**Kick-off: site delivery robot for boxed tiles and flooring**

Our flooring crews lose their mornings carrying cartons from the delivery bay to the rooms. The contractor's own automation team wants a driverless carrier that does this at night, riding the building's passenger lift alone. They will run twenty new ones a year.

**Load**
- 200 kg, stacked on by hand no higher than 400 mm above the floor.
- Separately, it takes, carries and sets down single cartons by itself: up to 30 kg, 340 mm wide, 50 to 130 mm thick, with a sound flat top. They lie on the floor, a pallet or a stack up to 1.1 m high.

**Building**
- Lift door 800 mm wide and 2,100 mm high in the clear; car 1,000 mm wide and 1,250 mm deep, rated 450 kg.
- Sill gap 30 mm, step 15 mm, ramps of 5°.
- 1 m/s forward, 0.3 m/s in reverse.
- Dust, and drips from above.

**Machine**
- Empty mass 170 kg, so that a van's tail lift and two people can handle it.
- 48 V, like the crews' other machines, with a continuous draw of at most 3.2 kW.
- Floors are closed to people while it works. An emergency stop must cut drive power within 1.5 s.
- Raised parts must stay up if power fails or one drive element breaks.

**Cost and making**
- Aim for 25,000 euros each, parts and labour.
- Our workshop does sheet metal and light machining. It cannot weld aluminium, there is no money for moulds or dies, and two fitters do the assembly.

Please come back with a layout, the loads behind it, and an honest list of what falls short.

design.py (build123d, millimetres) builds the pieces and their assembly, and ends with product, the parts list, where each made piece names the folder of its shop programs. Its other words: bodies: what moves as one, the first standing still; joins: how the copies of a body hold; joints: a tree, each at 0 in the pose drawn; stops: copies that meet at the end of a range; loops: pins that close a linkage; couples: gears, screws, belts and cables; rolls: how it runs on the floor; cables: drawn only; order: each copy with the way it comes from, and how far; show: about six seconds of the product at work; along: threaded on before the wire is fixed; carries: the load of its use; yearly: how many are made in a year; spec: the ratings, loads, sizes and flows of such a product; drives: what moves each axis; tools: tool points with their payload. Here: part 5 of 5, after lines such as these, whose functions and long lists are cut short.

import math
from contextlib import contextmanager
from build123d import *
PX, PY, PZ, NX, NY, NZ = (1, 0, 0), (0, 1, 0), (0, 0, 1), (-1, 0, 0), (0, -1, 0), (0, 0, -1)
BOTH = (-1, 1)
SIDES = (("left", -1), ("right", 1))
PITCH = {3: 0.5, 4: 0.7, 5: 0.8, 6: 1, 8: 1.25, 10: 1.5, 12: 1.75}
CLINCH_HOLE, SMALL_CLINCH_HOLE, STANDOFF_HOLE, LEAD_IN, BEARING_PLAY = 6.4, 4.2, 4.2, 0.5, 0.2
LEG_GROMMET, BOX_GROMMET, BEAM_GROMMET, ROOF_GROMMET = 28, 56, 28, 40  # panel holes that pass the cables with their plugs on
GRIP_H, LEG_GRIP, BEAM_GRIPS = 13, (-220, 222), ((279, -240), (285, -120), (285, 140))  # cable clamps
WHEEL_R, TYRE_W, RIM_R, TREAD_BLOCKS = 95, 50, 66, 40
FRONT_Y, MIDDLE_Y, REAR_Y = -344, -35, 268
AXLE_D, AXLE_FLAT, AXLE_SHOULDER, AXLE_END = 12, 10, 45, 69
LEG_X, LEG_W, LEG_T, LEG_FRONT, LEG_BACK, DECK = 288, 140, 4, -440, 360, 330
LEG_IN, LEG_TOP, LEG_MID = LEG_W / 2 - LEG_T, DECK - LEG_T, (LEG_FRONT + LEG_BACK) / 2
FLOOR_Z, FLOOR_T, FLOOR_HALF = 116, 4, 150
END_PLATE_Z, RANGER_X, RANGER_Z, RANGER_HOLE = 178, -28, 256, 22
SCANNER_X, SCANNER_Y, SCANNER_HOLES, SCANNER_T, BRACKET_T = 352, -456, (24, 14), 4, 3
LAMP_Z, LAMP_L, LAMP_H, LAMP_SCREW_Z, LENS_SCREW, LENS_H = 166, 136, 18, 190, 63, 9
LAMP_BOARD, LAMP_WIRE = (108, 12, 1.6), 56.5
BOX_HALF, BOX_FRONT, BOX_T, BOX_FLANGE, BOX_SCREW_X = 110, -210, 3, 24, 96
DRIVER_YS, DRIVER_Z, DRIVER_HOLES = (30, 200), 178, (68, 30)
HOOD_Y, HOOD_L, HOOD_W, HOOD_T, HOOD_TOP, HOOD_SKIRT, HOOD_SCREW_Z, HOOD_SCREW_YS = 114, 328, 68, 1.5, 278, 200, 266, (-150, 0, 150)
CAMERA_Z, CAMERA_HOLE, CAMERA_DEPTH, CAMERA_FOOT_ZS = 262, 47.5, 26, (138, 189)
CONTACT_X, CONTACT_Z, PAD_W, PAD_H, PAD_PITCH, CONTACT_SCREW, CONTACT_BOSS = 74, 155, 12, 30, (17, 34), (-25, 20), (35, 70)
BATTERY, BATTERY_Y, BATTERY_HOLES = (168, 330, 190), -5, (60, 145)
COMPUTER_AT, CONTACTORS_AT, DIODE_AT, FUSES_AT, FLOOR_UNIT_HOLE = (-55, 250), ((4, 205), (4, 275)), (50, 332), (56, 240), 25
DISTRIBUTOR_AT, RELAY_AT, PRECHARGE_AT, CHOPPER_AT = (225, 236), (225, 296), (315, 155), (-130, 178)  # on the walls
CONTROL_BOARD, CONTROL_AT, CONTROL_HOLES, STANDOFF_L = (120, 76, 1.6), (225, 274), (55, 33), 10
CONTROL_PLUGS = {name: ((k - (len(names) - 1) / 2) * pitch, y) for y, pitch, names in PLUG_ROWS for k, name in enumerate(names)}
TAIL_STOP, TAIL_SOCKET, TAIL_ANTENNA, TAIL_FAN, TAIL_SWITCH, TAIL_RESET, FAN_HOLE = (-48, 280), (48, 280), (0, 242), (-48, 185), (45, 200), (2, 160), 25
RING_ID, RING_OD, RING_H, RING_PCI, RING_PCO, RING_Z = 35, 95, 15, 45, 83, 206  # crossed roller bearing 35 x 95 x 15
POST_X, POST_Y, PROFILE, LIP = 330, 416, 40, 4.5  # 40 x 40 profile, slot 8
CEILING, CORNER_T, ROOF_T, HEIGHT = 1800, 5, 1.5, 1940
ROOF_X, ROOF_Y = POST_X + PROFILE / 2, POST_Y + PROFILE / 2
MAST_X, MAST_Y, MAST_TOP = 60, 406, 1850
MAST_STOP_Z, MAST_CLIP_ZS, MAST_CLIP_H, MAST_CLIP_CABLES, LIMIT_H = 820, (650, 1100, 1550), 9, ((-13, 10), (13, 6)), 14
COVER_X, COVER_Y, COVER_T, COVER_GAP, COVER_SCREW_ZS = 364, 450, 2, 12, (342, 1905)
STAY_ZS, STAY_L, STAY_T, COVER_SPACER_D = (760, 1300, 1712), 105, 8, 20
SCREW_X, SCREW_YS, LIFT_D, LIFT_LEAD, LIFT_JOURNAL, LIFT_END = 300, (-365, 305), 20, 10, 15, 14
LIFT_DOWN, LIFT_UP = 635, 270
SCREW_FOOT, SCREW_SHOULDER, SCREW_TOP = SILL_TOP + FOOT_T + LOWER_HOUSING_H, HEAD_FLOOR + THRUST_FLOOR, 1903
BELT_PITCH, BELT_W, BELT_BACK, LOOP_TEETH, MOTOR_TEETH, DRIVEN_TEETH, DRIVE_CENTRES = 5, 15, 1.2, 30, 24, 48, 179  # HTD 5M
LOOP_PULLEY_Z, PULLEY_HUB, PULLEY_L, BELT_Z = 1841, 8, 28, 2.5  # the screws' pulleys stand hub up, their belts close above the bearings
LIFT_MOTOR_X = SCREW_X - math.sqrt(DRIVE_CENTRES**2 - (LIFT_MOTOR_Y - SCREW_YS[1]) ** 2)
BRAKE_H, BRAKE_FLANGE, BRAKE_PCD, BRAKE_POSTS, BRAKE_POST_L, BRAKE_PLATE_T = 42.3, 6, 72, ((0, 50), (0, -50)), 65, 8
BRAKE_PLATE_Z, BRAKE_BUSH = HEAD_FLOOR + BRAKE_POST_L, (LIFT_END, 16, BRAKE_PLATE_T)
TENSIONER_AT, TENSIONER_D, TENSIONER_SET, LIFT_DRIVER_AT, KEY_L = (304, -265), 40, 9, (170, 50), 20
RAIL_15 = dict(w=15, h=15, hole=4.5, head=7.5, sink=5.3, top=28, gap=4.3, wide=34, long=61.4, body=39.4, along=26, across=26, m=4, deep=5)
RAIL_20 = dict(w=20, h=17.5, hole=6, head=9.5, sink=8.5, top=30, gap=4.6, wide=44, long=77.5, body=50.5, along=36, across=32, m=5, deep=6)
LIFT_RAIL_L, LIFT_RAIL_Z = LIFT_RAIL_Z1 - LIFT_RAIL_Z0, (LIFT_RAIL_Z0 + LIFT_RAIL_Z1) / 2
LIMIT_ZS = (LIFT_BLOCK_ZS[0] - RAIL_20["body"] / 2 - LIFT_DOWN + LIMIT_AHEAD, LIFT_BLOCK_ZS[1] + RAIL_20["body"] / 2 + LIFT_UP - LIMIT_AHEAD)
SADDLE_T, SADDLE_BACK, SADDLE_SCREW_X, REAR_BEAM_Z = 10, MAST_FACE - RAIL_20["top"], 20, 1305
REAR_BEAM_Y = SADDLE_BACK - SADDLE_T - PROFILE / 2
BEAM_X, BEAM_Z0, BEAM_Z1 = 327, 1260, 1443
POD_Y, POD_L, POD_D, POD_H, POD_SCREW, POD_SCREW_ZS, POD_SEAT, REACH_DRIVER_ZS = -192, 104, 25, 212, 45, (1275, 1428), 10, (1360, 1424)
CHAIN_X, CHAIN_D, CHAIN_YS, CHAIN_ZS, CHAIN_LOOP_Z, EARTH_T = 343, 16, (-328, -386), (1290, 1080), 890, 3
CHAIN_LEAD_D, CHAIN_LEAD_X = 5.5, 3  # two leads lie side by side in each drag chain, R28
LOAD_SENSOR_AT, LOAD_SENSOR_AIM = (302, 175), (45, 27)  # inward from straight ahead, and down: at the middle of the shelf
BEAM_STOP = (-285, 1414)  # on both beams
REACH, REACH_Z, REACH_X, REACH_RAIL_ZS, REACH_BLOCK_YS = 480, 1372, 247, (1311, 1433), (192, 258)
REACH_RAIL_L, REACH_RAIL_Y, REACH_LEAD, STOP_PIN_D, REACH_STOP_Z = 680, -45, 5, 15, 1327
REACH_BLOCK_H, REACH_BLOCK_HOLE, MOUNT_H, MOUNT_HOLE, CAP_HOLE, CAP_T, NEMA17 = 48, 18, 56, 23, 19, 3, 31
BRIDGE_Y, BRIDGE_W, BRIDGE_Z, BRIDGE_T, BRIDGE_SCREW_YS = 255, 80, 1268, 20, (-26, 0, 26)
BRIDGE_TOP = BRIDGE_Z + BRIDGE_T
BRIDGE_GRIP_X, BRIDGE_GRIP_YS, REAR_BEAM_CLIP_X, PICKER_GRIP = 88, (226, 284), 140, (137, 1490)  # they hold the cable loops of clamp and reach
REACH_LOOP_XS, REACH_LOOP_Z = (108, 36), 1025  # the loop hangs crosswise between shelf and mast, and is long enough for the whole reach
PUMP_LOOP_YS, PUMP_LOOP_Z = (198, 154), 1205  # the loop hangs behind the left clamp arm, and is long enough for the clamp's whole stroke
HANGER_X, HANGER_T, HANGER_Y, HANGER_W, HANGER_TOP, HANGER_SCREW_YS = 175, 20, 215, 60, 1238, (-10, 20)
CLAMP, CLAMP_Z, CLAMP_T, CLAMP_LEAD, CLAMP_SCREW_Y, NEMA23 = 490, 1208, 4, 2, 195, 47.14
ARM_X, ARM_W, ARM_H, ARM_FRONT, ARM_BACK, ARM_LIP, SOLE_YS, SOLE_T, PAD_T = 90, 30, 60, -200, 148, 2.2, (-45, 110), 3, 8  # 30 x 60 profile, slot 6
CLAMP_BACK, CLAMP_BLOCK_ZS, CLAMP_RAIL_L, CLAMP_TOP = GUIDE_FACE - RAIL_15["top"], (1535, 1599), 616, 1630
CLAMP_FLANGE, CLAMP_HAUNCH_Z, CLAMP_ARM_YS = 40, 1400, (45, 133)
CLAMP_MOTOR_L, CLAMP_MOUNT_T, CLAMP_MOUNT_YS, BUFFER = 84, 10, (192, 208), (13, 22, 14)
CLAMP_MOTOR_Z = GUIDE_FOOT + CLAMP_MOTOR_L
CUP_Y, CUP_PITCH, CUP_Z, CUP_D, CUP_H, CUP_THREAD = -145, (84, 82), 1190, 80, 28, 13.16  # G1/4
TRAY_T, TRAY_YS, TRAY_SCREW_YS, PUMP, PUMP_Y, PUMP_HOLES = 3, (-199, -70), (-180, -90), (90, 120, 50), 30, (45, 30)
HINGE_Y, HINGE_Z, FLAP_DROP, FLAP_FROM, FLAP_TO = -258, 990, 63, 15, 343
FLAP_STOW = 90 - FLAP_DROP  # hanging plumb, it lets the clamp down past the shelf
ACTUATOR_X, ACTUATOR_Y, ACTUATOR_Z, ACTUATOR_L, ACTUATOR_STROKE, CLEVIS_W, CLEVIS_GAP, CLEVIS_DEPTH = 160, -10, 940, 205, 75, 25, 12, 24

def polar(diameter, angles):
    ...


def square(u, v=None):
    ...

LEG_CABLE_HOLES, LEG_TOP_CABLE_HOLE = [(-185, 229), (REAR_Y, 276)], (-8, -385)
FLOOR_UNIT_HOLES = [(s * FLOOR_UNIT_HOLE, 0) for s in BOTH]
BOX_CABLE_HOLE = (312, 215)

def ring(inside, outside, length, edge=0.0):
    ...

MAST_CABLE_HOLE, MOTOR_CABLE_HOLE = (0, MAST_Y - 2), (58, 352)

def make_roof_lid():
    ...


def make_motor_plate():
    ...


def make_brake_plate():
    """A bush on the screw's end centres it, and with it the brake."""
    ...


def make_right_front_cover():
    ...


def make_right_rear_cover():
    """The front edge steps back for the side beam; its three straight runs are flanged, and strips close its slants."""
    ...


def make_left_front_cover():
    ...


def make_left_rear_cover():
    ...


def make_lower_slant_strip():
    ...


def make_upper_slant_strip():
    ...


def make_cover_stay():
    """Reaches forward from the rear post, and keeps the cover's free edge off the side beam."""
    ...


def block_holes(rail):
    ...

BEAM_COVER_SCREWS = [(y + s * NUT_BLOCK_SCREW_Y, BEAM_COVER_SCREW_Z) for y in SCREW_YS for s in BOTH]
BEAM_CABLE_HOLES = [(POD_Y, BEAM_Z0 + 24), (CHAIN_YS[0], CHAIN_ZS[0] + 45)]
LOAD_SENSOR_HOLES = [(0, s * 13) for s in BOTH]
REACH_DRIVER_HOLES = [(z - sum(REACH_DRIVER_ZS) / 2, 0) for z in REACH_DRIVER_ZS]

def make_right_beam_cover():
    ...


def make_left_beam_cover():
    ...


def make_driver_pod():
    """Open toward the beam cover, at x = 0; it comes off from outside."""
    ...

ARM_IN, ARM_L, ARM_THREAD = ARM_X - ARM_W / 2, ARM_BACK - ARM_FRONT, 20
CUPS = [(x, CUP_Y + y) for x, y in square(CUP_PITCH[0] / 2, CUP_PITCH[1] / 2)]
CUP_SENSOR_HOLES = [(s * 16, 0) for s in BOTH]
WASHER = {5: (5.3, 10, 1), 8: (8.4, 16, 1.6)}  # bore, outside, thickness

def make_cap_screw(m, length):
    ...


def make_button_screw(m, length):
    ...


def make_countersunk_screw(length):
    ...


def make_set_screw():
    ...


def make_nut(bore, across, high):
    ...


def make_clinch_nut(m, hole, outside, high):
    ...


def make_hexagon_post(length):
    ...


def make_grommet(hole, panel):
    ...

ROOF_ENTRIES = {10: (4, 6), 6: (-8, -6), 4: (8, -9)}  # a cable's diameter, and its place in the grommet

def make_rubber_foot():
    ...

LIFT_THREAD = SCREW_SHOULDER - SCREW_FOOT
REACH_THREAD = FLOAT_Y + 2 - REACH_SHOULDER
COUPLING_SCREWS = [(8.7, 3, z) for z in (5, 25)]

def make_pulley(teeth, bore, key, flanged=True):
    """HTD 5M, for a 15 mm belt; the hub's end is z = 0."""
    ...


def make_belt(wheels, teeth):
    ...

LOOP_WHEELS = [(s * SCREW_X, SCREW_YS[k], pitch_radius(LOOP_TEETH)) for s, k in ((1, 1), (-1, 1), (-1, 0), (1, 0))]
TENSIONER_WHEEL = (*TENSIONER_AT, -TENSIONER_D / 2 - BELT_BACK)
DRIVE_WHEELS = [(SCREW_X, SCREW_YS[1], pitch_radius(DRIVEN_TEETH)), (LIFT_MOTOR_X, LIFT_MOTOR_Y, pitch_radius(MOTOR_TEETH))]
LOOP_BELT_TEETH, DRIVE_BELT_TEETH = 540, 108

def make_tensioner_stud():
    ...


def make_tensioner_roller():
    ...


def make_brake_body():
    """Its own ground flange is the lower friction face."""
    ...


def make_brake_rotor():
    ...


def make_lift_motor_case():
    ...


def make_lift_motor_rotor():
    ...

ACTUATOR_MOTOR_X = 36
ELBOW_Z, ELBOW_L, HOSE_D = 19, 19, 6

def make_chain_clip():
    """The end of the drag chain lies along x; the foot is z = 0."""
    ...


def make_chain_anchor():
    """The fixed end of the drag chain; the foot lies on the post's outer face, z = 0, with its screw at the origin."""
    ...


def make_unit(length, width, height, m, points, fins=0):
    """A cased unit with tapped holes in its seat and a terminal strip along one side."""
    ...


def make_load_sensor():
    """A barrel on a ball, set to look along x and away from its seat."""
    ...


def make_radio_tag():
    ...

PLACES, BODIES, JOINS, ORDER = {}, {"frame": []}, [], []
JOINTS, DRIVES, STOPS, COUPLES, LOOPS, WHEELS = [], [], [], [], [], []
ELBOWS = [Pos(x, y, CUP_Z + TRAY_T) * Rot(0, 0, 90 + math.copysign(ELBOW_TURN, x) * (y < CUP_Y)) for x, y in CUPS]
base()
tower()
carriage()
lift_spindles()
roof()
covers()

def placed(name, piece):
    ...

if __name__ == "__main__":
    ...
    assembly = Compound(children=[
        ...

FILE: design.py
        *placed("Loop pulley", make_pulley(LOOP_TEETH, LIFT_END, 5)),  # Loop pulley
        *placed("Set screw", make_set_screw()),  # Set screw
        *placed("Loop belt", make_belt([*LOOP_WHEELS, TENSIONER_WHEEL], LOOP_BELT_TEETH)),  # Loop belt
        *placed("Tensioner stud", make_tensioner_stud()),  # Tensioner stud
        *placed("Tensioner roller", make_tensioner_roller()),  # Tensioner roller
        *placed("Washer M8", ring(*WASHER[8])),  # Washer M8
        *placed("Motor plate", make_motor_plate()),  # Motor plate
        *placed("Lift motor case", make_lift_motor_case()),  # Lift motor case
        *placed("Lift motor rotor", make_lift_motor_rotor()),  # Lift motor rotor
        *placed("Motor nut", make_nut(6, 10, 5.2)),  # Motor nut
        *placed("Motor pulley", make_pulley(MOTOR_TEETH, 19, 6)),  # Motor pulley
        *placed("Driven pulley", make_pulley(DRIVEN_TEETH, LIFT_END, 5, flanged=False)),  # Driven pulley
        *placed("Drive belt", make_belt(DRIVE_WHEELS, DRIVE_BELT_TEETH)),  # Drive belt
        *placed("Brake post", make_hexagon_post(BRAKE_POST_L)),  # Brake post
        *placed("Brake plate", make_brake_plate()),  # Brake plate
        *placed("Brake bush", ring(BRAKE_BUSH[0] + 0.06, *BRAKE_BUSH[1:])),  # Brake bush
        *placed("Brake body", make_brake_body()),  # Brake body
        *placed("Brake rotor", make_brake_rotor()),  # Brake rotor
        *placed("Roof lid", make_roof_lid()),  # Roof lid
        *placed("Left beam cover", make_left_beam_cover()),  # Left beam cover
        *placed("Small clinch nut", make_clinch_nut(3, SMALL_CLINCH_HOLE, 6.3, 1.5)),  # Small clinch nut
        *placed("Beam grommet", make_grommet(BEAM_GROMMET, COVER_T)),  # Beam grommet
        *placed("Reach driver", make_unit(86, 55, 20, 3, REACH_DRIVER_HOLES)),  # Reach driver
        *placed("Load sensor", make_load_sensor()),  # Load sensor
        *placed("Chain clip", make_chain_clip()),  # Chain clip
        *placed("Driver pod", make_driver_pod()),  # Driver pod
        *placed("Radio tag", make_radio_tag()),  # Radio tag
        *placed("Cover stay", make_cover_stay()),  # Cover stay
        *placed("Cover buffer", make_rubber_foot()),  # Cover buffer
        *placed("Chain anchor", make_chain_anchor()),  # Chain anchor
        *placed("Earth terminal", ring(5.3, 20, EARTH_T)),  # Earth terminal
        *placed("Left front cover", make_left_front_cover()),  # Left front cover
        *placed("Cover spacer", ring(5.3, COVER_SPACER_D, COVER_GAP)),  # Cover spacer
        *placed("Left rear cover", make_left_rear_cover()),  # Left rear cover
        *placed("Lower slant strip", make_lower_slant_strip()),  # Lower slant strip
        *placed("Upper slant strip", make_upper_slant_strip()),  # Upper slant strip
        *placed("Right beam cover", make_right_beam_cover()),  # Right beam cover
        *placed("Right front cover", make_right_front_cover()),  # Right front cover
        *placed("Right rear cover", make_right_rear_cover()),  # Right rear cover
        *placed("Button screw M3x8", make_button_screw(3, 8)),  # Button screw M3x8
        *placed("Button screw M3x10", make_button_screw(3, 10)),  # Button screw M3x10
        *placed("Button screw M3x12", make_button_screw(3, 12)),  # Button screw M3x12
        *placed("Button screw M4x8", make_button_screw(4, 8)),  # Button screw M4x8
        *placed("Button screw M4x10", make_button_screw(4, 10)),  # Button screw M4x10
        *placed("Button screw M4x25", make_button_screw(4, 25)),  # Button screw M4x25
        *placed("Button screw M5x8", make_button_screw(5, 8)),  # Button screw M5x8
        *placed("Button screw M5x10", make_button_screw(5, 10)),  # Button screw M5x10
        *placed("Button screw M5x12", make_button_screw(5, 12)),  # Button screw M5x12
        *placed("Button screw M5x16", make_button_screw(5, 16)),  # Button screw M5x16
        *placed("Button screw M5x20", make_button_screw(5, 20)),  # Button screw M5x20
        *placed("Button screw M5x25", make_button_screw(5, 25)),  # Button screw M5x25
        *placed("Button screw M5x50", make_button_screw(5, 50)),  # Button screw M5x50
        *placed("Button screw M6x12", make_button_screw(6, 12)),  # Button screw M6x12
        *placed("Button screw M6x16", make_button_screw(6, 16)),  # Button screw M6x16
        *placed("Button screw M6x20", make_button_screw(6, 20)),  # Button screw M6x20
        *placed("Button screw M6x45", make_button_screw(6, 45)),  # Button screw M6x45
        *placed("Button screw M8x20", make_button_screw(8, 20)),  # Button screw M8x20
        *placed("Button screw M8x35", make_button_screw(8, 35)),  # Button screw M8x35
        *placed("Button screw M10x20", make_button_screw(10, 20)),  # Button screw M10x20
        *placed("Cap screw M3x10", make_cap_screw(3, 10)),  # Cap screw M3x10

        *placed("Cap screw M3x16", make_cap_screw(3, 16)),  # Cap screw M3x16
        *placed("Cap screw M4x8", make_cap_screw(4, 8)),  # Cap screw M4x8
        *placed("Cap screw M4x14", make_cap_screw(4, 14)),  # Cap screw M4x14
        *placed("Cap screw M4x16", make_cap_screw(4, 16)),  # Cap screw M4x16
        *placed("Cap screw M4x20", make_cap_screw(4, 20)),  # Cap screw M4x20
        *placed("Cap screw M4x30", make_cap_screw(4, 30)),  # Cap screw M4x30
        *placed("Cap screw M4x50", make_cap_screw(4, 50)),  # Cap screw M4x50
        *placed("Cap screw M5x16", make_cap_screw(5, 16)),  # Cap screw M5x16
        *placed("Cap screw M5x20", make_cap_screw(5, 20)),  # Cap screw M5x20
        *placed("Cap screw M5x30", make_cap_screw(5, 30)),  # Cap screw M5x30
        *placed("Cap screw M5x40", make_cap_screw(5, 40)),  # Cap screw M5x40
        *placed("Cap screw M5x45", make_cap_screw(5, 45)),  # Cap screw M5x45
        *placed("Cap screw M6x16", make_cap_screw(6, 16)),  # Cap screw M6x16
        *placed("Cap screw M6x20", make_cap_screw(6, 20)),  # Cap screw M6x20
        *placed("Cap screw M6x25", make_cap_screw(6, 25)),  # Cap screw M6x25
        *placed("Cap screw M6x35", make_cap_screw(6, 35)),  # Cap screw M6x35
        *placed("Cap screw M8x22", make_cap_screw(8, 22)),  # Cap screw M8x22
        *placed("Cap screw M8x25", make_cap_screw(8, 25)),  # Cap screw M8x25
        *placed("Cap screw M8x30", make_cap_screw(8, 30)),  # Cap screw M8x30
        *placed("Cap screw M8x50", make_cap_screw(8, 50)),  # Cap screw M8x50
        *placed("Countersunk screw M3x8", make_countersunk_screw(8)),  # Countersunk screw M3x8
        *placed("Countersunk screw M3x10", make_countersunk_screw(10)),  # Countersunk screw M3x10
    ])


# ---------------------------------------------------------------- the product

SHEET, BAR, EXTRUSION, STEEL, S355 = "aluminium 5052-H32", "aluminium 6061-T6", "aluminium 6063-T6", "mild steel S235", "structural steel S355"
BLACK, CHARCOAL, GREY, ANODISED, BRIGHT, ZINC = "#17181a paint", "#3a3c3f paint", "#b4b6b4 paint", "#17181a anodised", "aluminium", "zinc steel"
MADE = [
    (SHEET, CHARCOAL, "Outer side plate, Inner side plate"),
    (SHEET, BLACK, "Leg top, Lamp base, Floor plate, Left box wall, Right box wall, Nose plate, Tail plate, Deck lid, Post gusset, Roof tray, "
                   "Roof lid, Left head channel, Right head channel, Stop button bracket, Left beam cover, Right beam cover, Shelf, Flap, Clamp sole, Bearing cap, "
                   "Scanner bracket, Driver hood, Thrust cap, Back stop, Clamp plate, Cup tray"),
    (SHEET, GREY, "Left front cover, Right front cover, Left rear cover, Right rear cover"),
    (BAR, ANODISED, "Leg tie, End tie, Foot tie, Rocker hub, Rocker tie, Front steering seat, Rear steering seat, Screw foot, Cross plate, Front corner plate, "
                    "Rear corner plate, Lift saddle, Side web, Nut block, Fixed bearing block, Floating bearing block, Reach motor mount, Reach nut housing, "
                    "Block riser, Carriage end plate, Reach bridge, Hanger, Tine, Actuator lug, Flap rib, Flap lip, Clamp nut bracket, "
                    "Hanger arm, Roller rail, Clamp guide, Guide gusset, Guide cap, Clamp motor mount, Brake plate, Cover stay"),
    (BAR, BRIGHT, "Lower housing, Upper housing, Thrust housing"),
    (EXTRUSION, ANODISED, "Post, Mast column, Rear beam"),
    (EXTRUSION, BRIGHT, "Clamp arm, Clamp bar"),
    (EXTRUSION, GREY, "Lower slant strip"),
    (EXTRUSION, BLACK, "Upper slant strip"),
    (STEEL, BLACK, "Bay web, Camera bracket, Left sill, Right sill, Sill nut plate, Motor plate"),
    (STEEL, ZINC, "Nut strip"),
    (S355, ZINC, "Wheel fork"),
    (S355, BLACK, "Rocker cheek"),
    (S355, CHARCOAL, "Leg end plate"),
    ("steel C45", "blackened steel", "Pivot pin, Steering hub"),
    ("steel C45", ZINC, "Stop sleeve, Axle spacer"),
    ("acrylic", "#1c1f24 plastic", "Sign panel"),
    ("rubber", "black rubber", "Clamp pad, Deck seal"),
    ("acetal (POM)", "black plastic", "Guide shoe"),
    ("PA12", "black plastic", "Driver pod, Well liner"),
    ("PETG", "clear", "Lamp lens"),
    ("FR4", "white plastic", "Lamp board"),
    ("FR4", "green plastic", "Control board"),
]
PIECES = {name: {"folder": name.lower().replace(" ", "_"), "material": material, "finish": finish} for material, finish, names in MADE for name in names.split(", ")}
PIECES.update({name: {"bought": f"{standard} {name.split()[-1]} with nylon patch"} for name in PLACES
               for kind, standard in (("Cap screw", "ISO4762"), ("Button screw", "ISO7380"), ("Countersunk screw", "ISO10642")) if name.startswith(kind)})
for name in ("Button screw M5x20", "Button screw M5x25", "Countersunk screw M3x8", "Countersunk screw M3x10"):  # on the grey covers and the flap
    PIECES[name]["finish"] = "stainless steel"
PIECES.update({name: {"bought": standard} for name, standard in (
    ("Axle nut", "ISO4032 M12 with thread lock"), ("Motor nut", "ISO4032 M6"), ("Washer M5", "ISO7089 M5"), ("Washer M8", "ISO7089 M8"),
    ("Set screw", "ISO4026 M5x8 with nylon patch"), ("Clinch nut", "CLINCH M5"), ("Small clinch nut", "CLINCH M3"), ("Standoff", "STANDOFF M3x10"),
    ("Actuator nut", "ISO7040 M6"), ("Cover buffer", "FOOT 10x4"),
    *((f"Bearing {size} {part} ring", f"BEARING {size}") for size in (6000, 6001, 6002) for part in ("inner", "outer")))})


def thread(d, start, end, male=False, pitch=None):
    return {"male": male, "d": d, "pitch": pitch or PITCH[d], "from": list(start), "to": list(end)}


def tapped(m, points, z0, z1):
    return [thread(m, (x, y, z0), (x, y, z1)) for x, y in points]


# Bought units are drawn by their outer sizes and fixings, without their insides
def buy(title, *parts):
    """Each part is its name, material, finish, grams and, if it has any, its threads."""
    for name, material, finish, grams, *threads in parts:
        PIECES[name] = {"bought": title, "material": material, "finish": finish, "grams": grams, **({"threads": threads[0]} if threads else {})}


DARK, IRON, ALLOY = "black plastic", "steel", "aluminium"
NECK = [thread(22, (0, 0, 0), (0, 0, -13), True, 1.5)]
buy("hub servo motor with tyre 190 x 50, 48 V 250 W, 12 N m, 30 peak, with encoder and holding brake",
    ("Hub motor axle", IRON, ZINC, 1500, [thread(AXLE_D, (s * AXLE_SHOULDER, 0, 0), (s * AXLE_END, 0, 0), True) for s in BOTH]),
    ("Hub motor shell", ALLOY, BRIGHT, 1250), ("Tyre", "rubber", "#2a2a2a rubber", 750))
buy("flat planetary servo actuator 48 V 100 W, 15 N m, 30 peak, with absolute encoder and CAN driver", ("Steering actuator case", ALLOY, BLACK, 380),
    ("Steering actuator output", IRON, IRON, 270))
buy("crossed roller ring 35 x 95 x 15, sealed, inner ring tapped M4, static 22.3 kN", ("Steering bearing outer ring", IRON, IRON, 360),
    ("Steering bearing inner ring", IRON, IRON, 260, tapped(4, polar(RING_PCI, range(0, 360, 45)), 0, RING_H)))
buy("flanged composite bush 20 x 23 x 16.5, flange 30", ("Rocker bush", IRON, "bronze", 16))
buy("flanged composite bush 10 x 12 x 9, flange 18", ("Flap bush", IRON, "bronze", 3))
buy("shoulder screw ISO7379 10 x 10, M8, with nylon patch", ("Hinge pin", IRON, "blackened steel", 20, [thread(8, (0, 0, -10), (0, 0, -23), True)]))
buy("shoulder screw ISO7379 8 x 25, M6", ("Actuator pin", IRON, "blackened steel", 17, [thread(6, (0, 0, -25), (0, 0, -36), True)]))
buy("wrapped composite bush 8 x 10 x 8", ("Eye bush", IRON, "bronze", 2))
buy("wrapped composite bush 14 x 16 x 8", ("Brake bush", IRON, "bronze", 3))
buy("slotted spring pin ISO8752 2.5 x 12", ("Spring pin", "spring steel", IRON, 0.3))
buy("conveyor roller 18 x 50 on ball bearings, axle 5, 150 N", ("Roller axle", IRON, ZINC, 20), ("Roller shell", ALLOY, BRIGHT, 18))
buy("polyurethane buffer ring 13 x 22 x 14", ("Clamp buffer", "polyurethane", DARK, 4))
buy("vacuum suction cup 80 mm, flat, nitrile, G1/4 male, 170 N", ("Cup fitting", "brass", "nickel", 25, [thread(CUP_THREAD, (0, 0, 0), (0, 0, 9.5), True, 1.337)]),
    ("Suction cup", "rubber NBR", "black rubber", 28))
buy("push-in elbow, G1/4 female, for hose 6, with flow valve that shuts an uncovered cup",
    ("Hose elbow", "brass", "nickel", 30, [thread(CUP_THREAD, (0, 0, 0), (0, 0, 9), pitch=1.337)]))
buy("vacuum pump unit 24 V 60 W, -0.7 bar, four ports, with check valve, release valve, vacuum switch and CAN", ("Vacuum pump", ALLOY, BLACK, 700,
        tapped(4, square(*PUMP_HOLES[::-1]), 0, 9)))
for m in (5, 6, 8):
    buy(f"T-slot nut for profile, slot 8, M{m}, steel", (f"Slot nut M{m}", IRON, ZINC, 10, tapped(m, [(0, 0)], 1.2, -6.4)))
buy("T-slot nut for profile, slot 6, M5, steel", ("Small slot nut M5", IRON, ZINC, 5, tapped(5, [(0, 0)], 1, -4)))
buy("thin panel nut M22x1.5, hexagon 27, 3 thick, brass", ("Panel nut", "brass", "brass", 6, [thread(22, (0, 0, 0), (0, 0, 3), pitch=1.5)]))
buy("self-locking bearing nut GUK M12x1, nylon insert", ("Lock nut M12", IRON, ZINC, 10, [thread(12, (0, 0, 0), (0, 0, 7.6), pitch=1)]))
buy("self-locking bearing nut GUK M15x1, nylon insert", ("Lock nut M15", IRON, ZINC, 13, [thread(15, (0, 0, 0), (0, 0, 8.3), pitch=1)]))
buy("angular contact ball bearing 7202, 15 x 35 x 11, sealed", ("Bearing 7202 inner ring", IRON, IRON, 16), ("Bearing 7202 outer ring", IRON, IRON, 30))
buy("parallel key DIN6885 A 5 x 5 x 20, steel C45", ("Key", IRON, IRON, 4))
buy("aluminium round spacer M5 x 12, plain, outside 20", ("Cover spacer", ALLOY, BRIGHT, 9))
buy("hexagon spacer M5 x 130, tapped at both ends, aluminium", ("Lid post", ALLOY, BRIGHT, 29, tapped(5, [(0, 0)], 0, 14) + tapped(5, [(0, 0)], 130, 116)))
buy("hexagon spacer M5 x 65, tapped at both ends, steel", ("Brake post", IRON, ZINC, 40,
        tapped(5, [(0, 0)], 0, 14) + tapped(5, [(0, 0)], BRAKE_POST_L, BRAKE_POST_L - 14)))
for name, hole, panel in (("Leg", LEG_GROMMET, LEG_T), ("Box", BOX_GROMMET, BOX_T), ("Beam", BEAM_GROMMET, COVER_T)):
    buy(f"split cable grommet, hole {hole}, panel {panel}, EPDM", (f"{name} grommet", "rubber", "black rubber", 2))
buy(f"split cable grommet with membrane, hole {ROOF_GROMMET}, panel {ROOF_T}, EPDM", ("Roof grommet", "rubber", "black rubber", 4))
buy("cable clamp, cord grip for 5 to 6 mm, M4 insert", ("Cable clamp", "PA6", DARK, 4, tapped(4, [(0, 0)], 0, 8)))
buy("twin cable clamp for 10 and 6 mm, split, for an M5 screw", ("Cable clip", "PA6", DARK, 10))
buy("double-sided elastic foam tape 19 x 1", ("Sign tape", "foam", "dark grey plastic", 7))
buy("steel stop pin 15 x 36 with polyurethane sleeve, M6 stud with nylon patch", ("Stop pin", IRON, "blackened steel", 35, [thread(6, (0, 0, 0), (0, 0, -8), True)]))
buy("polyurethane end stop 40 x 26 x 24 with steel sleeve", ("Lift stop", "polyurethane", DARK, 35))
for name, rail, length, rating, per_metre, grams in (("Lift", RAIL_20, LIFT_RAIL_L, 17.8, 2210, 300), ("Reach", RAIL_15, REACH_RAIL_L, 11.4, 1450, 180),
        ("Clamp", RAIL_15, CLAMP_RAIL_L, 11.4, 1450, 180)):
    buy(f"profile rail and carriage {rail['w']}, standard, {length:.0f} long, {rating} kN", (f"{name} rail", IRON, "blackened steel", round(per_metre * length / 1000)),
        (f"{name} rail block", IRON, "blackened steel", grams, tapped(rail["m"], block_holes(rail), rail["top"], rail["top"] - rail["deep"])))
buy(f"ball screw and nut 20 x 10, thread {LIFT_THREAD:.0f} long, 15 kN, ends machined",
    ("Lift screw", IRON, "blackened steel", 3200, [thread(15, (0, 0, LIFT_THREAD + 21), (0, 0, LOOP_PULLEY_Z - SCREW_FOOT), True, 1)]), ("Lift nut", IRON, IRON, 380))
buy(f"ball screw and nut 16 x 5, thread {REACH_THREAD:.0f} long, 13.5 kN, ends machined",
    ("Reach screw", IRON, "blackened steel", 820, [thread(12, (0, 0, 15), (0, 0, 30), True, 1)]), ("Reach nut", IRON, IRON, 190))
buy("clamping bellows coupling 25 x 30, bores 8 and 10", ("Coupling", ALLOY, BRIGHT, 32, [thread(3, (x, -0.5, z), (x, -8, z)) for x, _, z in COUPLING_SCREWS]))
for name, teeth, bore, grams in (("Loop pulley", LOOP_TEETH, LIFT_END, 105), ("Driven pulley", DRIVEN_TEETH, LIFT_END, 235), ("Motor pulley", MOTOR_TEETH, 19, 62)):
    buy(f"timing pulley HTD 5M, {teeth} teeth, 15 wide, bore {bore} with keyway",
        (name, ALLOY, BRIGHT, grams, [thread(5, (0, bore / 2, PULLEY_HUB / 2), (0, bore / 2 + 8.5, PULLEY_HUB / 2))]))
for name, teeth in (("Loop belt", LOOP_BELT_TEETH), ("Drive belt", DRIVE_BELT_TEETH)):
    buy(f"timing belt HTD 5M, 15 wide, joined endless, {teeth * BELT_PITCH} long, {teeth} teeth", (name, "rubber", "black rubber", round(0.3 * teeth)))
buy("belt idler, plain roller 40 x 19 on sealed bearings, stud tapped M8", ("Tensioner stud", IRON, ZINC, 120, tapped(8, [(0, 0)], 0, 18)),
    ("Tensioner roller", ALLOY, BRIGHT, 70))
buy("spring-applied brake 4 N m, 24 V, bore 14, 87 x 42.3, with flange", ("Brake body", IRON, ZINC, 1080), ("Brake rotor", IRON, IRON, 80))
buy("servo motor 80 frame, 48 V 750 W, 2.4 N m, 7.2 peak, with absolute encoder and holding brake",
    ("Lift motor case", ALLOY, BLACK, 2500), ("Lift motor rotor", IRON, IRON, 900))
buy("servo motor 42 frame, 48 V 100 W, 0.32 N m, 0.96 peak, with absolute multiturn encoder and holding brake",
    ("Reach motor case", ALLOY, BLACK, 600, tapped(3, square(NEMA17 / 2), 0, -6)), ("Reach motor rotor", IRON, IRON, 130))
buy("lead screw stepper motor NEMA 23, 48 V, 2 N m, Tr12 x 2, 555 long, with nut, absolute multiturn encoder and CAN driver",
    ("Clamp motor case", IRON, BLACK, 800), ("Clamp motor screw", IRON, IRON, 705), ("Clamp nut", "brass", "brass", 75))
buy("electric linear actuator 48 V, 1500 N, 6 mm/s, stroke 75, fork ends for pins 8, self-locking to 3000 N, with potentiometer and CAN driver",
    ("Actuator housing", ALLOY, BLACK, 750), ("Actuator rod", ALLOY, BRIGHT, 150))
buy("drag chain end bracket, moving, brass insert M5", ("Chain clip", "PA6", DARK, 12, tapped(5, [(0, 0)], 0, 6.5)))
buy("earthing terminal for profile, slot 8, toothed steel disc 20 x 3", ("Earth terminal", IRON, ZINC, 7))
buy("drag chain end bracket, fixed", ("Chain anchor", "PA6", DARK, 12))
buy("2D laser scanner USB 5 V 2.5 W, 360 degrees, 12 m", ("Scanner", "PC", DARK, 280, tapped(3, square(*SCANNER_HOLES), 0, 7)))
buy("time-of-flight range sensor 24 V 1 W", ("Range sensor", "PC", DARK, 45, tapped(3, [(s * RANGER_HOLE, 0) for s in BOTH], 0, 8)))
buy("laser distance sensor 24 V 1 W, on a swivel foot", ("Load sensor", "PC", DARK, 45, tapped(3, LOAD_SENSOR_HOLES, 0, 6.5)))
buy("photoelectric distance sensor 24 V 1 W", ("Carton sensor", "PC", DARK, 25, tapped(3, CUP_SENSOR_HOLES, 0, 9)))
buy("inductive limit switch 24 V, normally closed, range 4 mm", ("Limit switch", "PBT", DARK, 25))
buy("radio location tag, sealed, with its own cell", ("Radio tag", "ABS", "#1f7fc4 plastic", 35))
buy("stereo depth camera USB 5 V 3.5 W, 124 wide", ("Depth camera", ALLOY, BLACK, 120, tapped(4, [(s * CAMERA_HOLE, 0) for s in BOTH], 0, 7)))
buy("charging contact block 60 V 30 A, four pads on an insulating boss",
    ("Contact block", "PA6", DARK, 68, tapped(3, [(CONTACT_SCREW[0], s * CONTACT_SCREW[1]) for s in BOTH], 0, 8)), ("Contact pads", "brass", "nickel", 22))
buy("LiFePO4 battery 48 V 30 Ah, 100 A, with protection board, fuse and thermistor", ("Battery", IRON, "#25406b paint", 13000, tapped(6, square(*BATTERY_HOLES), 0, 12)))
buy("dual hub servo driver 48 V, 2 x 15 A, 30 peak, CAN, with brake outputs", ("Wheel driver", ALLOY, BLACK, 430, tapped(4, square(*DRIVER_HOLES), 0, 9)))
buy("isolated DC-DC converter 48 V to 24 V, 350 W", ("Converter", ALLOY, BRIGHT, 600, tapped(4, square(*DRIVER_HOLES), 0, 9)))
buy("servo driver 48 V, 20 A, 60 peak, CAN, with brake output", ("Lift driver", ALLOY, BLACK, 520, tapped(4, square(*DRIVER_HOLES), 0, 9)))
buy("servo driver 48 V, 5 A, 12 peak, CAN, with brake output", ("Reach driver", ALLOY, BLACK, 210, tapped(3, REACH_DRIVER_HOLES, 0, 9)))
buy("fanless computer 24 V 60 W with CAN and an SMA socket for its outside antenna", ("Computer", ALLOY, BLACK, 950, tapped(4, FLOOR_UNIT_HOLES, 0, 9)))
buy("fuse block 58 V, 100 A main fuse, 10 ways, with negative bus", ("Fuse block", "PA6", DARK, 220, tapped(4, FLOOR_UNIT_HOLES, 0, 9)))
buy("dual ideal diode module 60 V 40 A, two inputs that block each other", ("Charge diode", ALLOY, BLACK, 70, tapped(4, FLOOR_UNIT_HOLES, 0, 9)))
buy("CAN hub and power distributor 60 V 40 A, six fused hybrid ports", ("Distributor", ALLOY, BLACK, 190, tapped(4, FLOOR_UNIT_HOLES, 0, 9)))
buy("DC contactor 100 A, coil 24 V 4 W, with mirror contact", ("Contactor", "PA6", DARK, 200, tapped(4, [(0, s * FLOOR_UNIT_HOLE) for s in BOTH], 0, 9)))
buy("safety relay 24 V 3 W, two channels, delayed outputs, contactor feedback and monitored reset", ("Safety relay", "PA6", "yellow plastic", 180,
        tapped(4, FLOOR_UNIT_HOLES, 0, 9)))
buy("precharge module 60 V, 22 ohm, with relay and bus voltage check", ("Precharge module", ALLOY, BLACK, 80, tapped(4, FLOOR_UNIT_HOLES, 0, 9)))
buy("brake chopper with resistor, clamps at 59 V, 100 W, 1500 W peak, potted IP65", ("Brake chopper", ALLOY, BLACK, 280, tapped(4, FLOOR_UNIT_HOLES, 0, 9)))
buy("reset push button switch, 22 mm panel, 1 NO", ("Reset button", "PA6", "blue plastic", 30, NECK))
buy("fan 60 x 25, 24 V 2 W", ("Fan", "PBT", DARK, 65, tapped(4, square(FAN_HOLE), 0, 25)))
buy("filter guard for fan 60, 10 deep, with washable mat", ("Fan filter", "ABS", DARK, 12))
buy("mushroom emergency stop switch, 22 mm panel, twist release, 2 NC", ("Stop button body", "PA6", "yellow plastic", 45, NECK),
    ("Stop button head", "PA6", "red plastic", 15))
buy("battery isolator switch 58 V 100 A, 22 mm panel", ("Isolator", "PA6", "red plastic", 110, NECK))
buy("Wi-Fi puck antenna 2.4 and 5 GHz, 22 mm panel, with SMA lead", ("Antenna", "ABS", DARK, 45, NECK))
buy("charging socket 60 V 20 A, 22 mm panel", ("Charge socket", "PA6", DARK, 40, NECK))

PIECES["Spring pin"]["flexible"] = PIECES["Suction cup"]["flexible"] = True

CABLES = []


def laid(d, *route):
    """A route is a row of corners, with a body's name wherever the carrier changes; each corner is rounded with three to four diameters."""
    carrier, corners, through = "frame", [], []
    for item in route:
        if isinstance(item, str):
            carrier = item
        else:
            corners.append((carrier, Vector(item)))
    runs = [b - a for (_, a), (_, b) in zip(corners, corners[1:])]
    needs = [0, *(4 * d * math.tan(math.radians(max(u.get_angle(v), 10)) / 2) for u, v in zip(runs, runs[1:])), 0]
    shares = [min(1, 0.97 * run.length / max(a + b, 1)) for run, a, b in zip(runs, needs, needs[1:])]
    marks = [(*corners[0], runs[0])]
    for k, (on, p) in enumerate(corners[1:-1]):
        u, v, reach = runs[k], runs[k + 1], needs[k + 1] * min(shares[k:k + 2])
        marks += [(on, p - u.normalized() * reach, u), (on, p + v.normalized() * reach, v)]
    for on, p, way in marks + [(*corners[-1], runs[-1])]:
        through.append([on, [round(a, 2) for a in p], [round(a, 3) for a in way.normalized()]])
    return through


def cable(d, *route, finish="black rubber"):
    CABLES.append({"d": d, "finish": finish, "through": laid(d, *route)})


FUSE_TOP, COMPUTER_TOP, BOARD_X, TERMINAL_X, TERMINAL_Z = FLOOR_Z + 36, FLOOR_Z + 84, BOX_HALF - STANDOFF_L - CONTROL_BOARD[2], BOX_HALF + 27, DRIVER_Z + 42.5
WALL_UNIT_X, STUD_TOP, DIODE_TOP, UNDER_HOOD, LANE = BOX_HALF - BOX_T - 24, FLOOR_Z + 68, FLOOR_Z + 24, HOOD_TOP - 15, 11


def to_fuses(x, y, z):
    return [(x, y, z), (x, y, FUSE_TOP)]


def to_computer(x, y, z):
    return [(x, y, z), (x, y, COMPUTER_TOP)]


def to_distributor(y, z, room=38):
    return [(room - WALL_UNIT_X, y, z), (-WALL_UNIT_X, y, z)]


def to_relay(port, room=30):
    y, z = RELAY_AT[0] + 10 * (port - 4.5), RELAY_AT[1] - 6
    return [(room - WALL_UNIT_X, y, z), (-WALL_UNIT_X, y, z)]


def to_board(plug):
    y, z = CONTROL_AT[0] - CONTROL_PLUGS[plug][0], CONTROL_AT[1] + CONTROL_PLUGS[plug][1]
    return [(BOARD_X - 36, y, z), (BOARD_X, y, z)]


def lane(column, row):
    """Sixteen places in the grommet of a box wall, from its lower front corner."""
    return BOX_CABLE_HOLE[0] + LANE * (column - 1.5), BOX_CABLE_HOLE[1] + LANE * (row - 1.5)


def into_box(s, place, start, end):
    return [(s * x, *lane(*place)) for x in (start, end)]


def from_terminal(s, y, top=UNDER_HOOD):
    return [(s * TERMINAL_X, y, TERMINAL_Z), (s * TERMINAL_X, y, top)]


def along_bay(s, place, dy, dz, end):
    """From the front of a leg through its inner plate, and back along the bay beside the hood."""
    y, z, x = LEG_CABLE_HOLES[0][0] + dy, LEG_CABLE_HOLES[0][1] + dz, 186 + 6 * place[0]
    return [(s * 250, y, z), (s * x, y, z), (s * x, y + 90, lane(*place)[1]), *into_box(s, place, x, end)]


def wheel_lead(s, y, on):
    """Leaves the inner end of the axle and rises beside the fork."""
    x = LEG_X - AXLE_END
    return [on, (s * (x + 3), y, WHEEL_R + AXLE_D / 2), (s * (x + 3), y + 16, 135), (s * (x + 8), y + 24, 180)]


def box_cables():
    red = "red rubber"
    # Battery, isolator, fuse block and both contactors, 16 mm2
    cable(8, (40, 147, 310), (40, 200, 310), (45, 262, 200), (45, 315, 200), finish=red)
    cable(8, (48, 322, 209), (48, 322, 258), *to_fuses(48, 270, 258), finish=red)
    cable(8, *to_fuses(56, 194, 216)[::-1], (4, 194, 216), (4, 194, STUD_TOP), finish=red)
    cable(8, (4, 215, STUD_TOP), (4, 215, 214), (4, 265, 214), (4, 265, STUD_TOP), finish=red)
    cable(8, (4, 286, STUD_TOP), (4, 286, 212), *to_fuses(56, 286, 212), finish=red)
    cable(8, (-40, 147, 310), (-40, 190, 310), *to_fuses(56, 240, 250))
    # Charging socket and diode, precharge, and the supply and CAN of the distributor
    cable(6, (48, 328, 280), (48, 304, 280), (74, 304, 240), (74, 330, 190), (74, 330, DIODE_TOP), finish=red)
    cable(6, (28, 326, DIODE_TOP), (28, 326, 174), *to_fuses(44, 290, 174), finish=red)
    cable(5, (WALL_UNIT_X, 302, 152), (64, 302, 152), (64, 302, 188), *to_fuses(72, 270, 188))
    cable(11, *to_fuses(46, 208, 232)[::-1], (-WALL_UNIT_X, 208, 232))
    cable(4, *to_computer(-50, 180, 240)[::-1], (-WALL_UNIT_X, 180, 240))
    # Safety relay: supply and brake rail, contactors, precharge, stop buttons, reset, and the board's permit and report
    cable(6, *to_fuses(70, 204, 290)[::-1], *to_relay(0))
    for port, (x, y) in enumerate(CONTACTORS_AT, 1):
        cable(4, (x - 20, y, 160), (x - 28, y, 174), (x - 28, y, 250), *to_relay(port + 4))
    cable(3, (WALL_UNIT_X, 330, 160), (68, 330, 160), (68, 318, 180), (20, 300, 290), *to_relay(7))
    cable(4, (-48, 313, 280), (-48, 296, 280), *to_relay(9))
    cable(3, (TAIL_RESET[0], 318, TAIL_RESET[1]), (TAIL_RESET[0], 306, TAIL_RESET[1]), (-10, 310, 250), *to_relay(8))
    cable(4, *to_distributor(190, 240, 20)[::-1], *to_relay(1, 20))
    for port, plug in ((3, "run permit"), (4, "stop loop")):
        cable(3, *to_relay(port)[::-1], *to_board(plug))
    # Control board, computer, camera and antenna
    cable(3, (-30, 332, 212), (-20, 312, 240), *to_board("fan"))
    cable(4, (72, 226, FUSE_TOP), (66, 226, 200), *to_board("supply"))
    cable(4, *to_computer(-55, 230, 262)[::-1], *to_board("computer"))
    cable(4, *to_computer(-44, 218, 222)[::-1], *to_fuses(44, 222, 222))
    cable(4, (30, -194, CAMERA_Z + 14.5), (30, -194, 317), (0, 172, 317), *to_computer(-60, 196, 280))
    cable(3, (0, 344, TAIL_ANTENNA[1]), (0, 325, TAIL_ANTENNA[1]), *to_computer(-45, 318, 240))
    # Charging contacts, one pole each
    cable(5, (84, -195, 165), (96, -172, 165), (96, -100, 131), (98, 336, 131), (80, 336, 131), finish=red)
    cable(5, (-84, -195, 165), (-96, -172, 165), (-96, -100, 131), (-96, 166, 131), (97, 166, 131), (97, 324, 131), (80, 324, 131))


def bay_cables(side, s):
    x, front, rear, grip = s * LEG_X, f"{side} front steering", f"{side} rear steering", LEG_X - LEG_IN + GRIP_H
    # Supply and CAN of the units under the hood, and the chopper
    cable(10, *from_terminal(s, 80), *into_box(s, (1, 2), 168, 60 if s > 0 else -50), *to_fuses(55 + 5 * s, 238 - 6 * s, 220))
    if s > 0:
        cable(10, *from_terminal(s, 150), *into_box(s, (2, 2), 169, 70), *to_fuses(70, 250, 220))
        cable(4, *from_terminal(s, 60, 245), *from_terminal(s, 168, 245)[::-1])
        cable(7, (140, -100, DRIVER_Z), (165, -100, DRIVER_Z), (165, 230, DRIVER_Z), *into_box(s, (0, 1), 165, 72), *to_fuses(72, 240, 208))
    else:
        cable(7, *from_terminal(s, 150, 250), *into_box(s, (0, 1), 160, -48), *to_fuses(48, 250, 209))
        cable(8, *from_terminal(s, 175), *into_box(s, (2, 2), 169, -70), *to_fuses(70, 260, 220))
    cable(4, *from_terminal(s, 240 if s > 0 else 45, 250), *into_box(s, (0, 3), 160, 50), *to_board(f"{side} drivers"))
    # Hub motors and steering actuators; each steered wheel has a loop of slack for its quarter turns
    cable(6, *wheel_lead(s, FRONT_Y, front), "frame", (s * 240, -290, 200), (s * 335, -290, 203), (s * 335, -250, 214), (s * grip, -252, LEG_GRIP[1]),
          (s * grip, -185, LEG_GRIP[1]), (s * 190, -180, LEG_GRIP[1]), (s * 160, -70, 255), *from_terminal(s, -20, 255)[::-1])
    cable(6, f"{side} rocker", (s * 219, MIDDLE_Y, WHEEL_R), (s * 165, MIDDLE_Y, WHEEL_R), "frame", (s * 157, MIDDLE_Y, UNDER_HOOD), *from_terminal(s, 5)[::-1])
    slack = [(s * 195, 340, 190), (s * 182, 340, 125), (s * 170, 275, 125)]
    crossing = [(158, 240, UNDER_HOOD)] if s > 0 else [(-170, 275, 200), *into_box(1, (3, 3), -178, 160), (160, 262, UNDER_HOOD)]
    cable(6, *wheel_lead(s, REAR_Y, rear), "frame", *slack, *crossing, *from_terminal(1, 205 - 10 * s)[::-1])
    cable(5, (x - s * 44, FRONT_Y, 276), (s * 228, FRONT_Y, 276), (s * 232, -260, 262), *along_bay(s, (0, 2), 8.5, -3, -s * 50),
          *to_distributor(262 + 4 * s, 222 + 3 * s, 32))
    cable(5, f"{side} rocker", (x - s * 44, REAR_Y, 276), "frame", (s * 195, REAR_Y, 276), (s * 195, REAR_Y, 225), *into_box(s, (3, 2), 195, 40),
          *to_distributor(270, 240 + 4 * s, 32))
    # Scanners, range sensors and lamp
    cable(4, (s * 329.5, -425.5, 282), (s * 312, -400, 282), (s * 236, -396, 294), (s * 236, -260, 294), *along_bay(s, (1, 3), -6, 7, 48),
          *to_computer(-48, 280 + 4 * s, 231))
    cable(4, (s * 329.5, 345.5, 282), (s * 312, 322, 282), (s * 240, 322, 282), (s * 236, REAR_Y + 6, 283), (s * 186, REAR_Y + 6, 283),
          (s * 186, REAR_Y + 6, 235), *into_box(s, (2, 3), 186, 62), *to_computer(-62, 284 + 4 * s, 231))
    cable(3, (s * 260, -420, RANGER_Z), (s * 260, -402, RANGER_Z), (s * 232, -396, 250), (s * 232, -260, 250), *along_bay(s, (1, 0), -9, 1, 93),
          (s * 76, 300, 262), *to_board(f"{side} front range"))
    cable(3, (s * 260, 340, RANGER_Z), (s * 260, 328, RANGER_Z), (s * 232, 324, 256), (s * 232, REAR_Y - 5, 270), (s * 204, REAR_Y - 5, 270),
          (s * 204, REAR_Y - 5, 205), *into_box(s, (2, 0), 204, 93), (s * 76, 305, 262), *to_board(f"{side} rear range"))
    wire = x - s * LAMP_WIRE
    cable(3, (wire, -444.5, LAMP_Z), (wire, -428, LAMP_Z), (wire, -424, 215), (s * 227, -402, 243), (s * 227, -260, 243), *along_bay(s, (0, 0), -8, -4, 93),
          (s * 76, 294, 250), *to_board(f"{side} lamp"))


def through_deck(x, y):
    """From the middle box up to the window between the mast columns."""
    return [(x, 275, 280), (x, y, 384)]


def tower_cables():
    terminal, clip = LIFT_DRIVER_AT[1] + 48.5, MAST_X - PROFILE / 2 - MAST_CLIP_H
    low, high, switch = CEILING + 16, CEILING + 34, MAST_X + PROFILE / 2 + LIMIT_H / 2
    by_motor = {d: (MOTOR_CABLE_HOLE[0] + a, MOTOR_CABLE_HOLE[1] + b) for d, (a, b) in ROOF_ENTRIES.items()}
    by_mast = {d: (MAST_CABLE_HOLE[0] + b, MAST_CABLE_HOLE[1] - a) for d, (a, b) in ROOF_ENTRIES.items()}
    # Lift driver: supply and control, through the clips on the right mast column
    for (y, d), start, (a, b), x in zip(MAST_CLIP_CABLES, (to_fuses(46, 232, 215)[::-1], to_board("lift driver")[::-1]), ((8, 398), (-6, 410)), (135, 115)):
        cable(d, *start, *through_deck(a, b - 4), (a, b - 4, 450), (clip, MAST_Y + y, 560), (clip, MAST_Y + y, 1620), (*by_mast[d], 1730), (*by_mast[d], high),
              (a + 12, 290, high), (x, 235, low + 4), (x, terminal, low + 4))
    # Lift motor, its encoder, the limit switches, the screw brake and the mast stop button
    cable(10, (LIFT_MOTOR_X - 40, 370, 1715), (*by_motor[10], 1715), (*by_motor[10], high), (75, 285, high), (160, 240, low + 4), (160, terminal, low + 4))
    cable(6, (LIFT_MOTOR_X - 40, 368, 1704), (*by_motor[6], 1704), (*by_motor[6], high), (60, 275, high), (148, 228, low), (148, terminal, low))
    cable(4, (switch, MAST_Y, LIMIT_ZS[0] + 10), (switch, MAST_Y, LIMIT_ZS[0] + 25), (MAST_X + 13, MAST_Y, LIMIT_ZS[0] + 70), (MAST_X + 13, MAST_Y, LIMIT_ZS[1] - 70),
          (switch, MAST_Y, LIMIT_ZS[1] - 25), (switch, MAST_Y, LIMIT_ZS[1] - 10))
    cable(4, (switch, MAST_Y, LIMIT_ZS[1] + 10), (switch, MAST_Y, 1680), (switch, 360, 1740), (*by_motor[4], 1770), (*by_motor[4], low), (175, 250, low), (175, terminal, low))
    cable(4, (LIFT_DRIVER_AT[0] - 75, LIFT_DRIVER_AT[1], low), (-150, LIFT_DRIVER_AT[1], low), (-150, -330, low), (-215, SCREW_YS[0], 1905), (43.5 - SCREW_X, SCREW_YS[0], 1905))
    cable(4, (-38, 318, 280), (-14, 318, 280), (-14, 325, 335), (-14, 392, 384), (-14, 392, 450), (0, 392, 740), (0, 392, MAST_STOP_Z - 10))
    # The earth lead of the lift carriage hangs in a loop from the left rear post
    fixed, moving, (y, z) = (-POST_X, POST_Y - 32), (-SCREW_X, SCREW_YS[1] + 45), BEAM_COVER_SCREWS[-1]
    head = laid(6, (-ROOF_X - 5, POST_Y - 8, CHAIN_ZS[1]), (-ROOF_X - 5, fixed[1], CHAIN_ZS[1]), (*fixed, CHAIN_ZS[1] - 70), (*fixed, CHAIN_LOOP_Z))
    bend = ["frame", [fixed[0] + 6, fixed[1] - 6, CHAIN_LOOP_Z - 20], [0.5, -0.5, -0.707]]
    tail = laid(6, "lift", (*moving, CHAIN_ZS[1]), (*moving, z - 70), (-BEAM_X - 6, moving[1] + 10, z), (-BEAM_X - 6, y, z))
    CABLES.append({"d": 6, "finish": "black rubber", "through": [*head, bend, *tail]})


def beam_cables(side, s):
    x, (moving, fixed), pod, held = s * CHAIN_X, CHAIN_YS, BEAM_CABLE_HOLES[0][1], BEAM_Z0 + COVER_T + GRIP_H
    corner, leg = (s * (ROOF_X + COVER_GAP / 2), -ROOF_Y - COVER_GAP / 2), (s * (LEG_X + LEG_TOP_CABLE_HOLE[0]), LEG_TOP_CABLE_HOLE[1])

    def from_driver(dy):
        return ["lift", (s * 340, POD_Y + 2 * dy, REACH_DRIVER_ZS[0] - 11), (s * 340, POD_Y + dy, pod - 4)]

    def chain(at):
        return [["frame", [at, fixed, CHAIN_ZS[1]], NZ], ["frame", [at, fixed, CHAIN_LOOP_Z], NZ], ["frame", [at, fixed + 8, CHAIN_LOOP_Z - 25], [0, 0.5, -0.866]],
                ["lift", [at, moving, CHAIN_ZS[1]], PZ], ["lift", [at, moving, CHAIN_ZS[0]], PZ]]

    # The beam's feed rises between the front post and its cover, and plugs into the leads in the drag chain, which is drawn as a plain sleeve
    cable(9, *to_distributor(236 + 8 * s, 232)[::-1], *along_bay(s, (1, 1), 3, 6, -s * 45)[::-1], (leg[0], -262, 297), (*leg, 297), (*leg, 362),
          (leg[0], corner[1], 400), (*corner, 480), (*corner, 1230), (corner[0], fixed + 2, 1230), (corner[0], fixed + 2, 1160), (x, fixed, 1110), chain(x)[0][1])
    for a in (-CHAIN_LEAD_X, CHAIN_LEAD_X):
        lead, top, low, port = chain(x + s * a), CHAIN_ZS[0] + 47 + a, pod - 4 + a, (s * (340 - a), POD_Y)
        tail = laid(CHAIN_LEAD_D, "lift", lead[-1][1], (x + s * a, moving, top), (s * 284, moving, top), (s * 284, POD_Y, low), (*port, low), (*port, REACH_DRIVER_ZS[0] - 11))
        CABLES.append({"d": CHAIN_LEAD_D, "finish": "black rubber", "through": lead[:-1] + tail})
    CABLES.append({"d": CHAIN_D, "finish": DARK, "through": chain(x)})
    # Reach motor, load sensor and flap actuator
    cable(5, *from_driver(-7), (s * 304, POD_Y - 7, pod - 4), (s * 302, BEAM_GRIPS[0][1], held), (s * REACH_X, BEAM_GRIPS[0][1], held), (s * REACH_X, -342, held),
          (s * REACH_X, -342, REACH_Z - 21))
    cable(3, *from_driver(9), (s * 302, POD_Y + 9, pod), (s * LOAD_SENSOR_AT[0], LOAD_SENSOR_AT[1], pod), (s * LOAD_SENSOR_AT[0], LOAD_SENSOR_AT[1], BEAM_Z0))
    gearbox = s * (ACTUATOR_X + ACTUATOR_MOTOR_X)
    cable(6, *from_driver(6), (s * BEAM_GRIPS[1][0], POD_Y + 6, held), (s * BEAM_GRIPS[2][0], 165, held), (s * 243, 165, held), (s * 243, 168, 1225), (s * 195, HANGER_Y, 1190),
          (s * 195, HANGER_Y, HINGE_Z), (s * 195, 25, HINGE_Z), f"{side} flap actuator", (gearbox, -15, ACTUATOR_Z), (gearbox, ACTUATOR_Y - 30, ACTUATOR_Z + 1))
    cable(4, *from_driver(-3), (s * 292, POD_Y - 3, pod), (s * 292, BEAM_STOP[0], pod + 20), (s * 292, BEAM_STOP[0], BEAM_STOP[1] - 10))

def clamp_cables():
    x, held, motor, clip = BRIDGE_GRIP_X, BEAM_Z0 + COVER_T + GRIP_H, CLAMP_MOTOR_Z - CLAMP_MOTOR_L / 2, REAR_BEAM_Z - PROFILE / 2 - MAST_CLIP_H
    rear, loop, picker = CLAMP_SCREW_Y + 28.5, REAR_BEAM_Y - MAST_CLIP_CABLES[1][0], (-ARM_IN - GRIP_H, PICKER_GRIP[0])
    # From the right beam to the clamp motor, in a loop that hangs behind the shelf; both its ends are held crosswise, which keeps it off the lift rails
    falling, rising, grip = (REACH_LOOP_XS[0], loop), (REACH_LOOP_XS[1], BRIDGE_GRIP_YS[1]), BRIDGE_Z - GRIP_H
    cable(6, "lift", (340, POD_Y + 6, REACH_DRIVER_ZS[0] - 11), (340, POD_Y + 3, 1280), (295, POD_Y + 3, held + 2), (295, 200, held), (284, 250, held), (284, loop, clip),
          (*falling, clip), (*falling, REACH_LOOP_Z), "reach", (*rising, REACH_LOOP_Z), (*rising, grip), (x + 40, rising[1], grip),
          (80, 250, motor + 20), (15, 250, motor), (15, rear, motor))
    # On to the pump, in a loop beside the guide
    falling, rising = (-x, PUMP_LOOP_YS[0]), (picker[0], PUMP_LOOP_YS[1])
    cable(6, "reach", (-15, rear, motor), (-15, 255, motor), (-x, 258, motor), (-x, 258, BRIDGE_TOP + GRIP_H), (*falling, BRIDGE_TOP + GRIP_H), (*falling, PUMP_LOOP_Z),
          "clamp", (*rising, PUMP_LOOP_Z), (*rising, 1270), (*picker, CLAMP_HAUNCH_Z), (*picker, PICKER_GRIP[1] + 32), (picker[0], 95, PICKER_GRIP[1] + 32), (-30, 70, 1300),
          (-30, 70, CLAMP_Z - ARM_H / 2 + PUMP[2]))
    pump, z = PUMP_Y - PUMP[1] / 2, CUP_Z + TRAY_T + ELBOW_Z
    cable(3, "clamp", (0, CUP_Y, CUP_Z), (0, CUP_Y, z), (0, pump, z))
    for (a, b), elbow in zip(CUPS, ELBOWS):
        port = math.copysign(15 if b < CUP_Y else 36, a)
        cable(HOSE_D, "clamp", *[(elbow * Pos(u, 0, ELBOW_Z)).position for u in (ELBOW_L, ELBOW_L + 12)], (port, -120 if b < CUP_Y else -48, z), (port, pump, z), finish=DARK)


# Supply rails
#   48 V, 100 A: battery with its own fuse, isolator, fuse block. The charging contacts and the socket each have their own diode to a 30 A way,
#   so both are dead unless their own charger feeds them.
#   48 V drives, 80 A: through the precharge module, then through both contactors in series, to the fuse block's switched ways: wheel drivers (30 A each)
#   and lift driver (25 A) on 4 mm2, distributor (40 A) on 6 mm2, and the chopper, which takes what the motors give back while the contactors are open.
#   24 V, 14 A: converter, fuse block; computer, control board, safety relay, distributor, encoders, sensors and the vacuum pump, which a stop leaves on.
#   24 V brakes, 6 A: from the 24 V rail through the safety relay, to the drivers' brake outputs.
# Stop circuit
#   Four stop buttons (tail, mast, both beams) lie in two channels of the safety relay; the beams' cores run in their feeds. A stop tells the drivers at once
#   to ramp down; 1 s later the relay opens both contactors, the precharge and the brake rail. It resets by its button, if both mirror contacts have closed.
#   The control board reads the relay's state, and can only withhold its permit; it does so until a separate start command comes after the reset.
# Drivers and inputs
#   Hub motors, with encoders and brakes: one 6 mm hybrid cable each; front and middle to the front driver of their side, both rear ones to the rear driver.
#   Steering actuators: drivers inside, 48 V and CAN from the distributor in one 5 mm cable each.
#   Lift motor: 10 mm power cable, 4 x 4 mm2, and 6 mm encoder and brake cable, to the lift driver in the roof, which gets 48 V, 24 V and brake rail from the
#   fuse block in one lead, and CAN from the control board in another; it also switches the screw brake and reads both limit switches.
#   Reach motors, encoders and brakes: 5 mm hybrid cable to the driver in each pod, which gets 48 V, 24 V, brake rail and CAN from the distributor through that
#   side's drag chain; the load sensors use these drivers' inputs, and the flap actuators (drivers inside) their through ports.
#   Drag chains: a supply lead, 4 x 0.5 mm2, on a 7.5 A port of the distributor, and a signal lead, 3 x 2 x 0.14 mm2, for CAN and the stop channels.
#   Clamp motor (driver inside), then vacuum pump with the carton sensor: 48 V, 24 V and CAN from the right pod, through two loops.
#   Control board: relay state and range sensors in; run permit, lamps and fan out; CAN to the computer, the wheel drivers and the lift driver.
#   Scanners and depth camera: supply and data by USB from the computer, which also has the antenna and the distributor's CAN.
# A cable of several cores, with its plugs, is drawn as one round lead
box_cables()
tower_cables()
clamp_cables()
for side_name, sign in SIDES:
    bay_cables(side_name, sign)
    beam_cables(side_name, sign)

product = {
    "name": "Building-material carrier",
    "yearly": 20,
    "pieces": PIECES,
    "bodies": BODIES,
    "joins": JOINS,
    "joints": JOINTS,
    "stops": STOPS,
    "loops": LOOPS,
    "couples": COUPLES,
    # It drives at 1 m/s forward and 0.3 backward.
    "rolls": {"along": list(NY), "wheels": WHEELS},
    "drives": DRIVES,
    # One carton at a time: with the flap hanging, the clamp reaches out, takes it by its top from floor, pallet or stack, draws it over the shelf and holds it
    # down there. It is set down the same way, or let down the flap's rollers. The controller lets the clamp reach out only while the lift is at most 140 above
    # this pose; higher up, the clamp's guide clears the ceiling only in its well.
    "tools": [{"on": "Cup tray-1", "at": [0, CUP_Y, CUP_Z - CUP_H], "payload_kg": 30}],
    # The deck is loaded by hand, and the lift then stays up.
    "carries": [{"on": ["Deck lid-1", "Leg top-1", "Leg top-2"], "newtons": 2000}, {"on": ["Shelf-1"], "newtons": 300}],
    "cables": CABLES,
    "order": ORDER,
    "show": [
        {"move": {"roll": 400}, "seconds": 0.9, "light": True},
        {"move": {"lift": 80 - LIFT_DOWN, "flap": FLAP_STOW, "reach": REACH}, "seconds": 1.3},
        {"move": {"clamp": CLAMP}, "seconds": 0.8},
        {"move": {"clamp": 0}, "seconds": 0.8},
        {"move": {"reach": 0}, "seconds": 0.7},
        {"move": {"clamp": 90, "flap": -FLAP_DROP, "lift": LIFT_UP}, "seconds": 1.3},
        {"move": {f"{side} {end} steering": 30 * e * s for side, s in SIDES for end, e in (("front", -1), ("rear", 1))}, "seconds": 0.7},
    ],
    "spec": {"size": [2 * (SCANNER_X + 38), None, HEIGHT], "grams": 170000, "volts": 48, "watts": 3200},
}
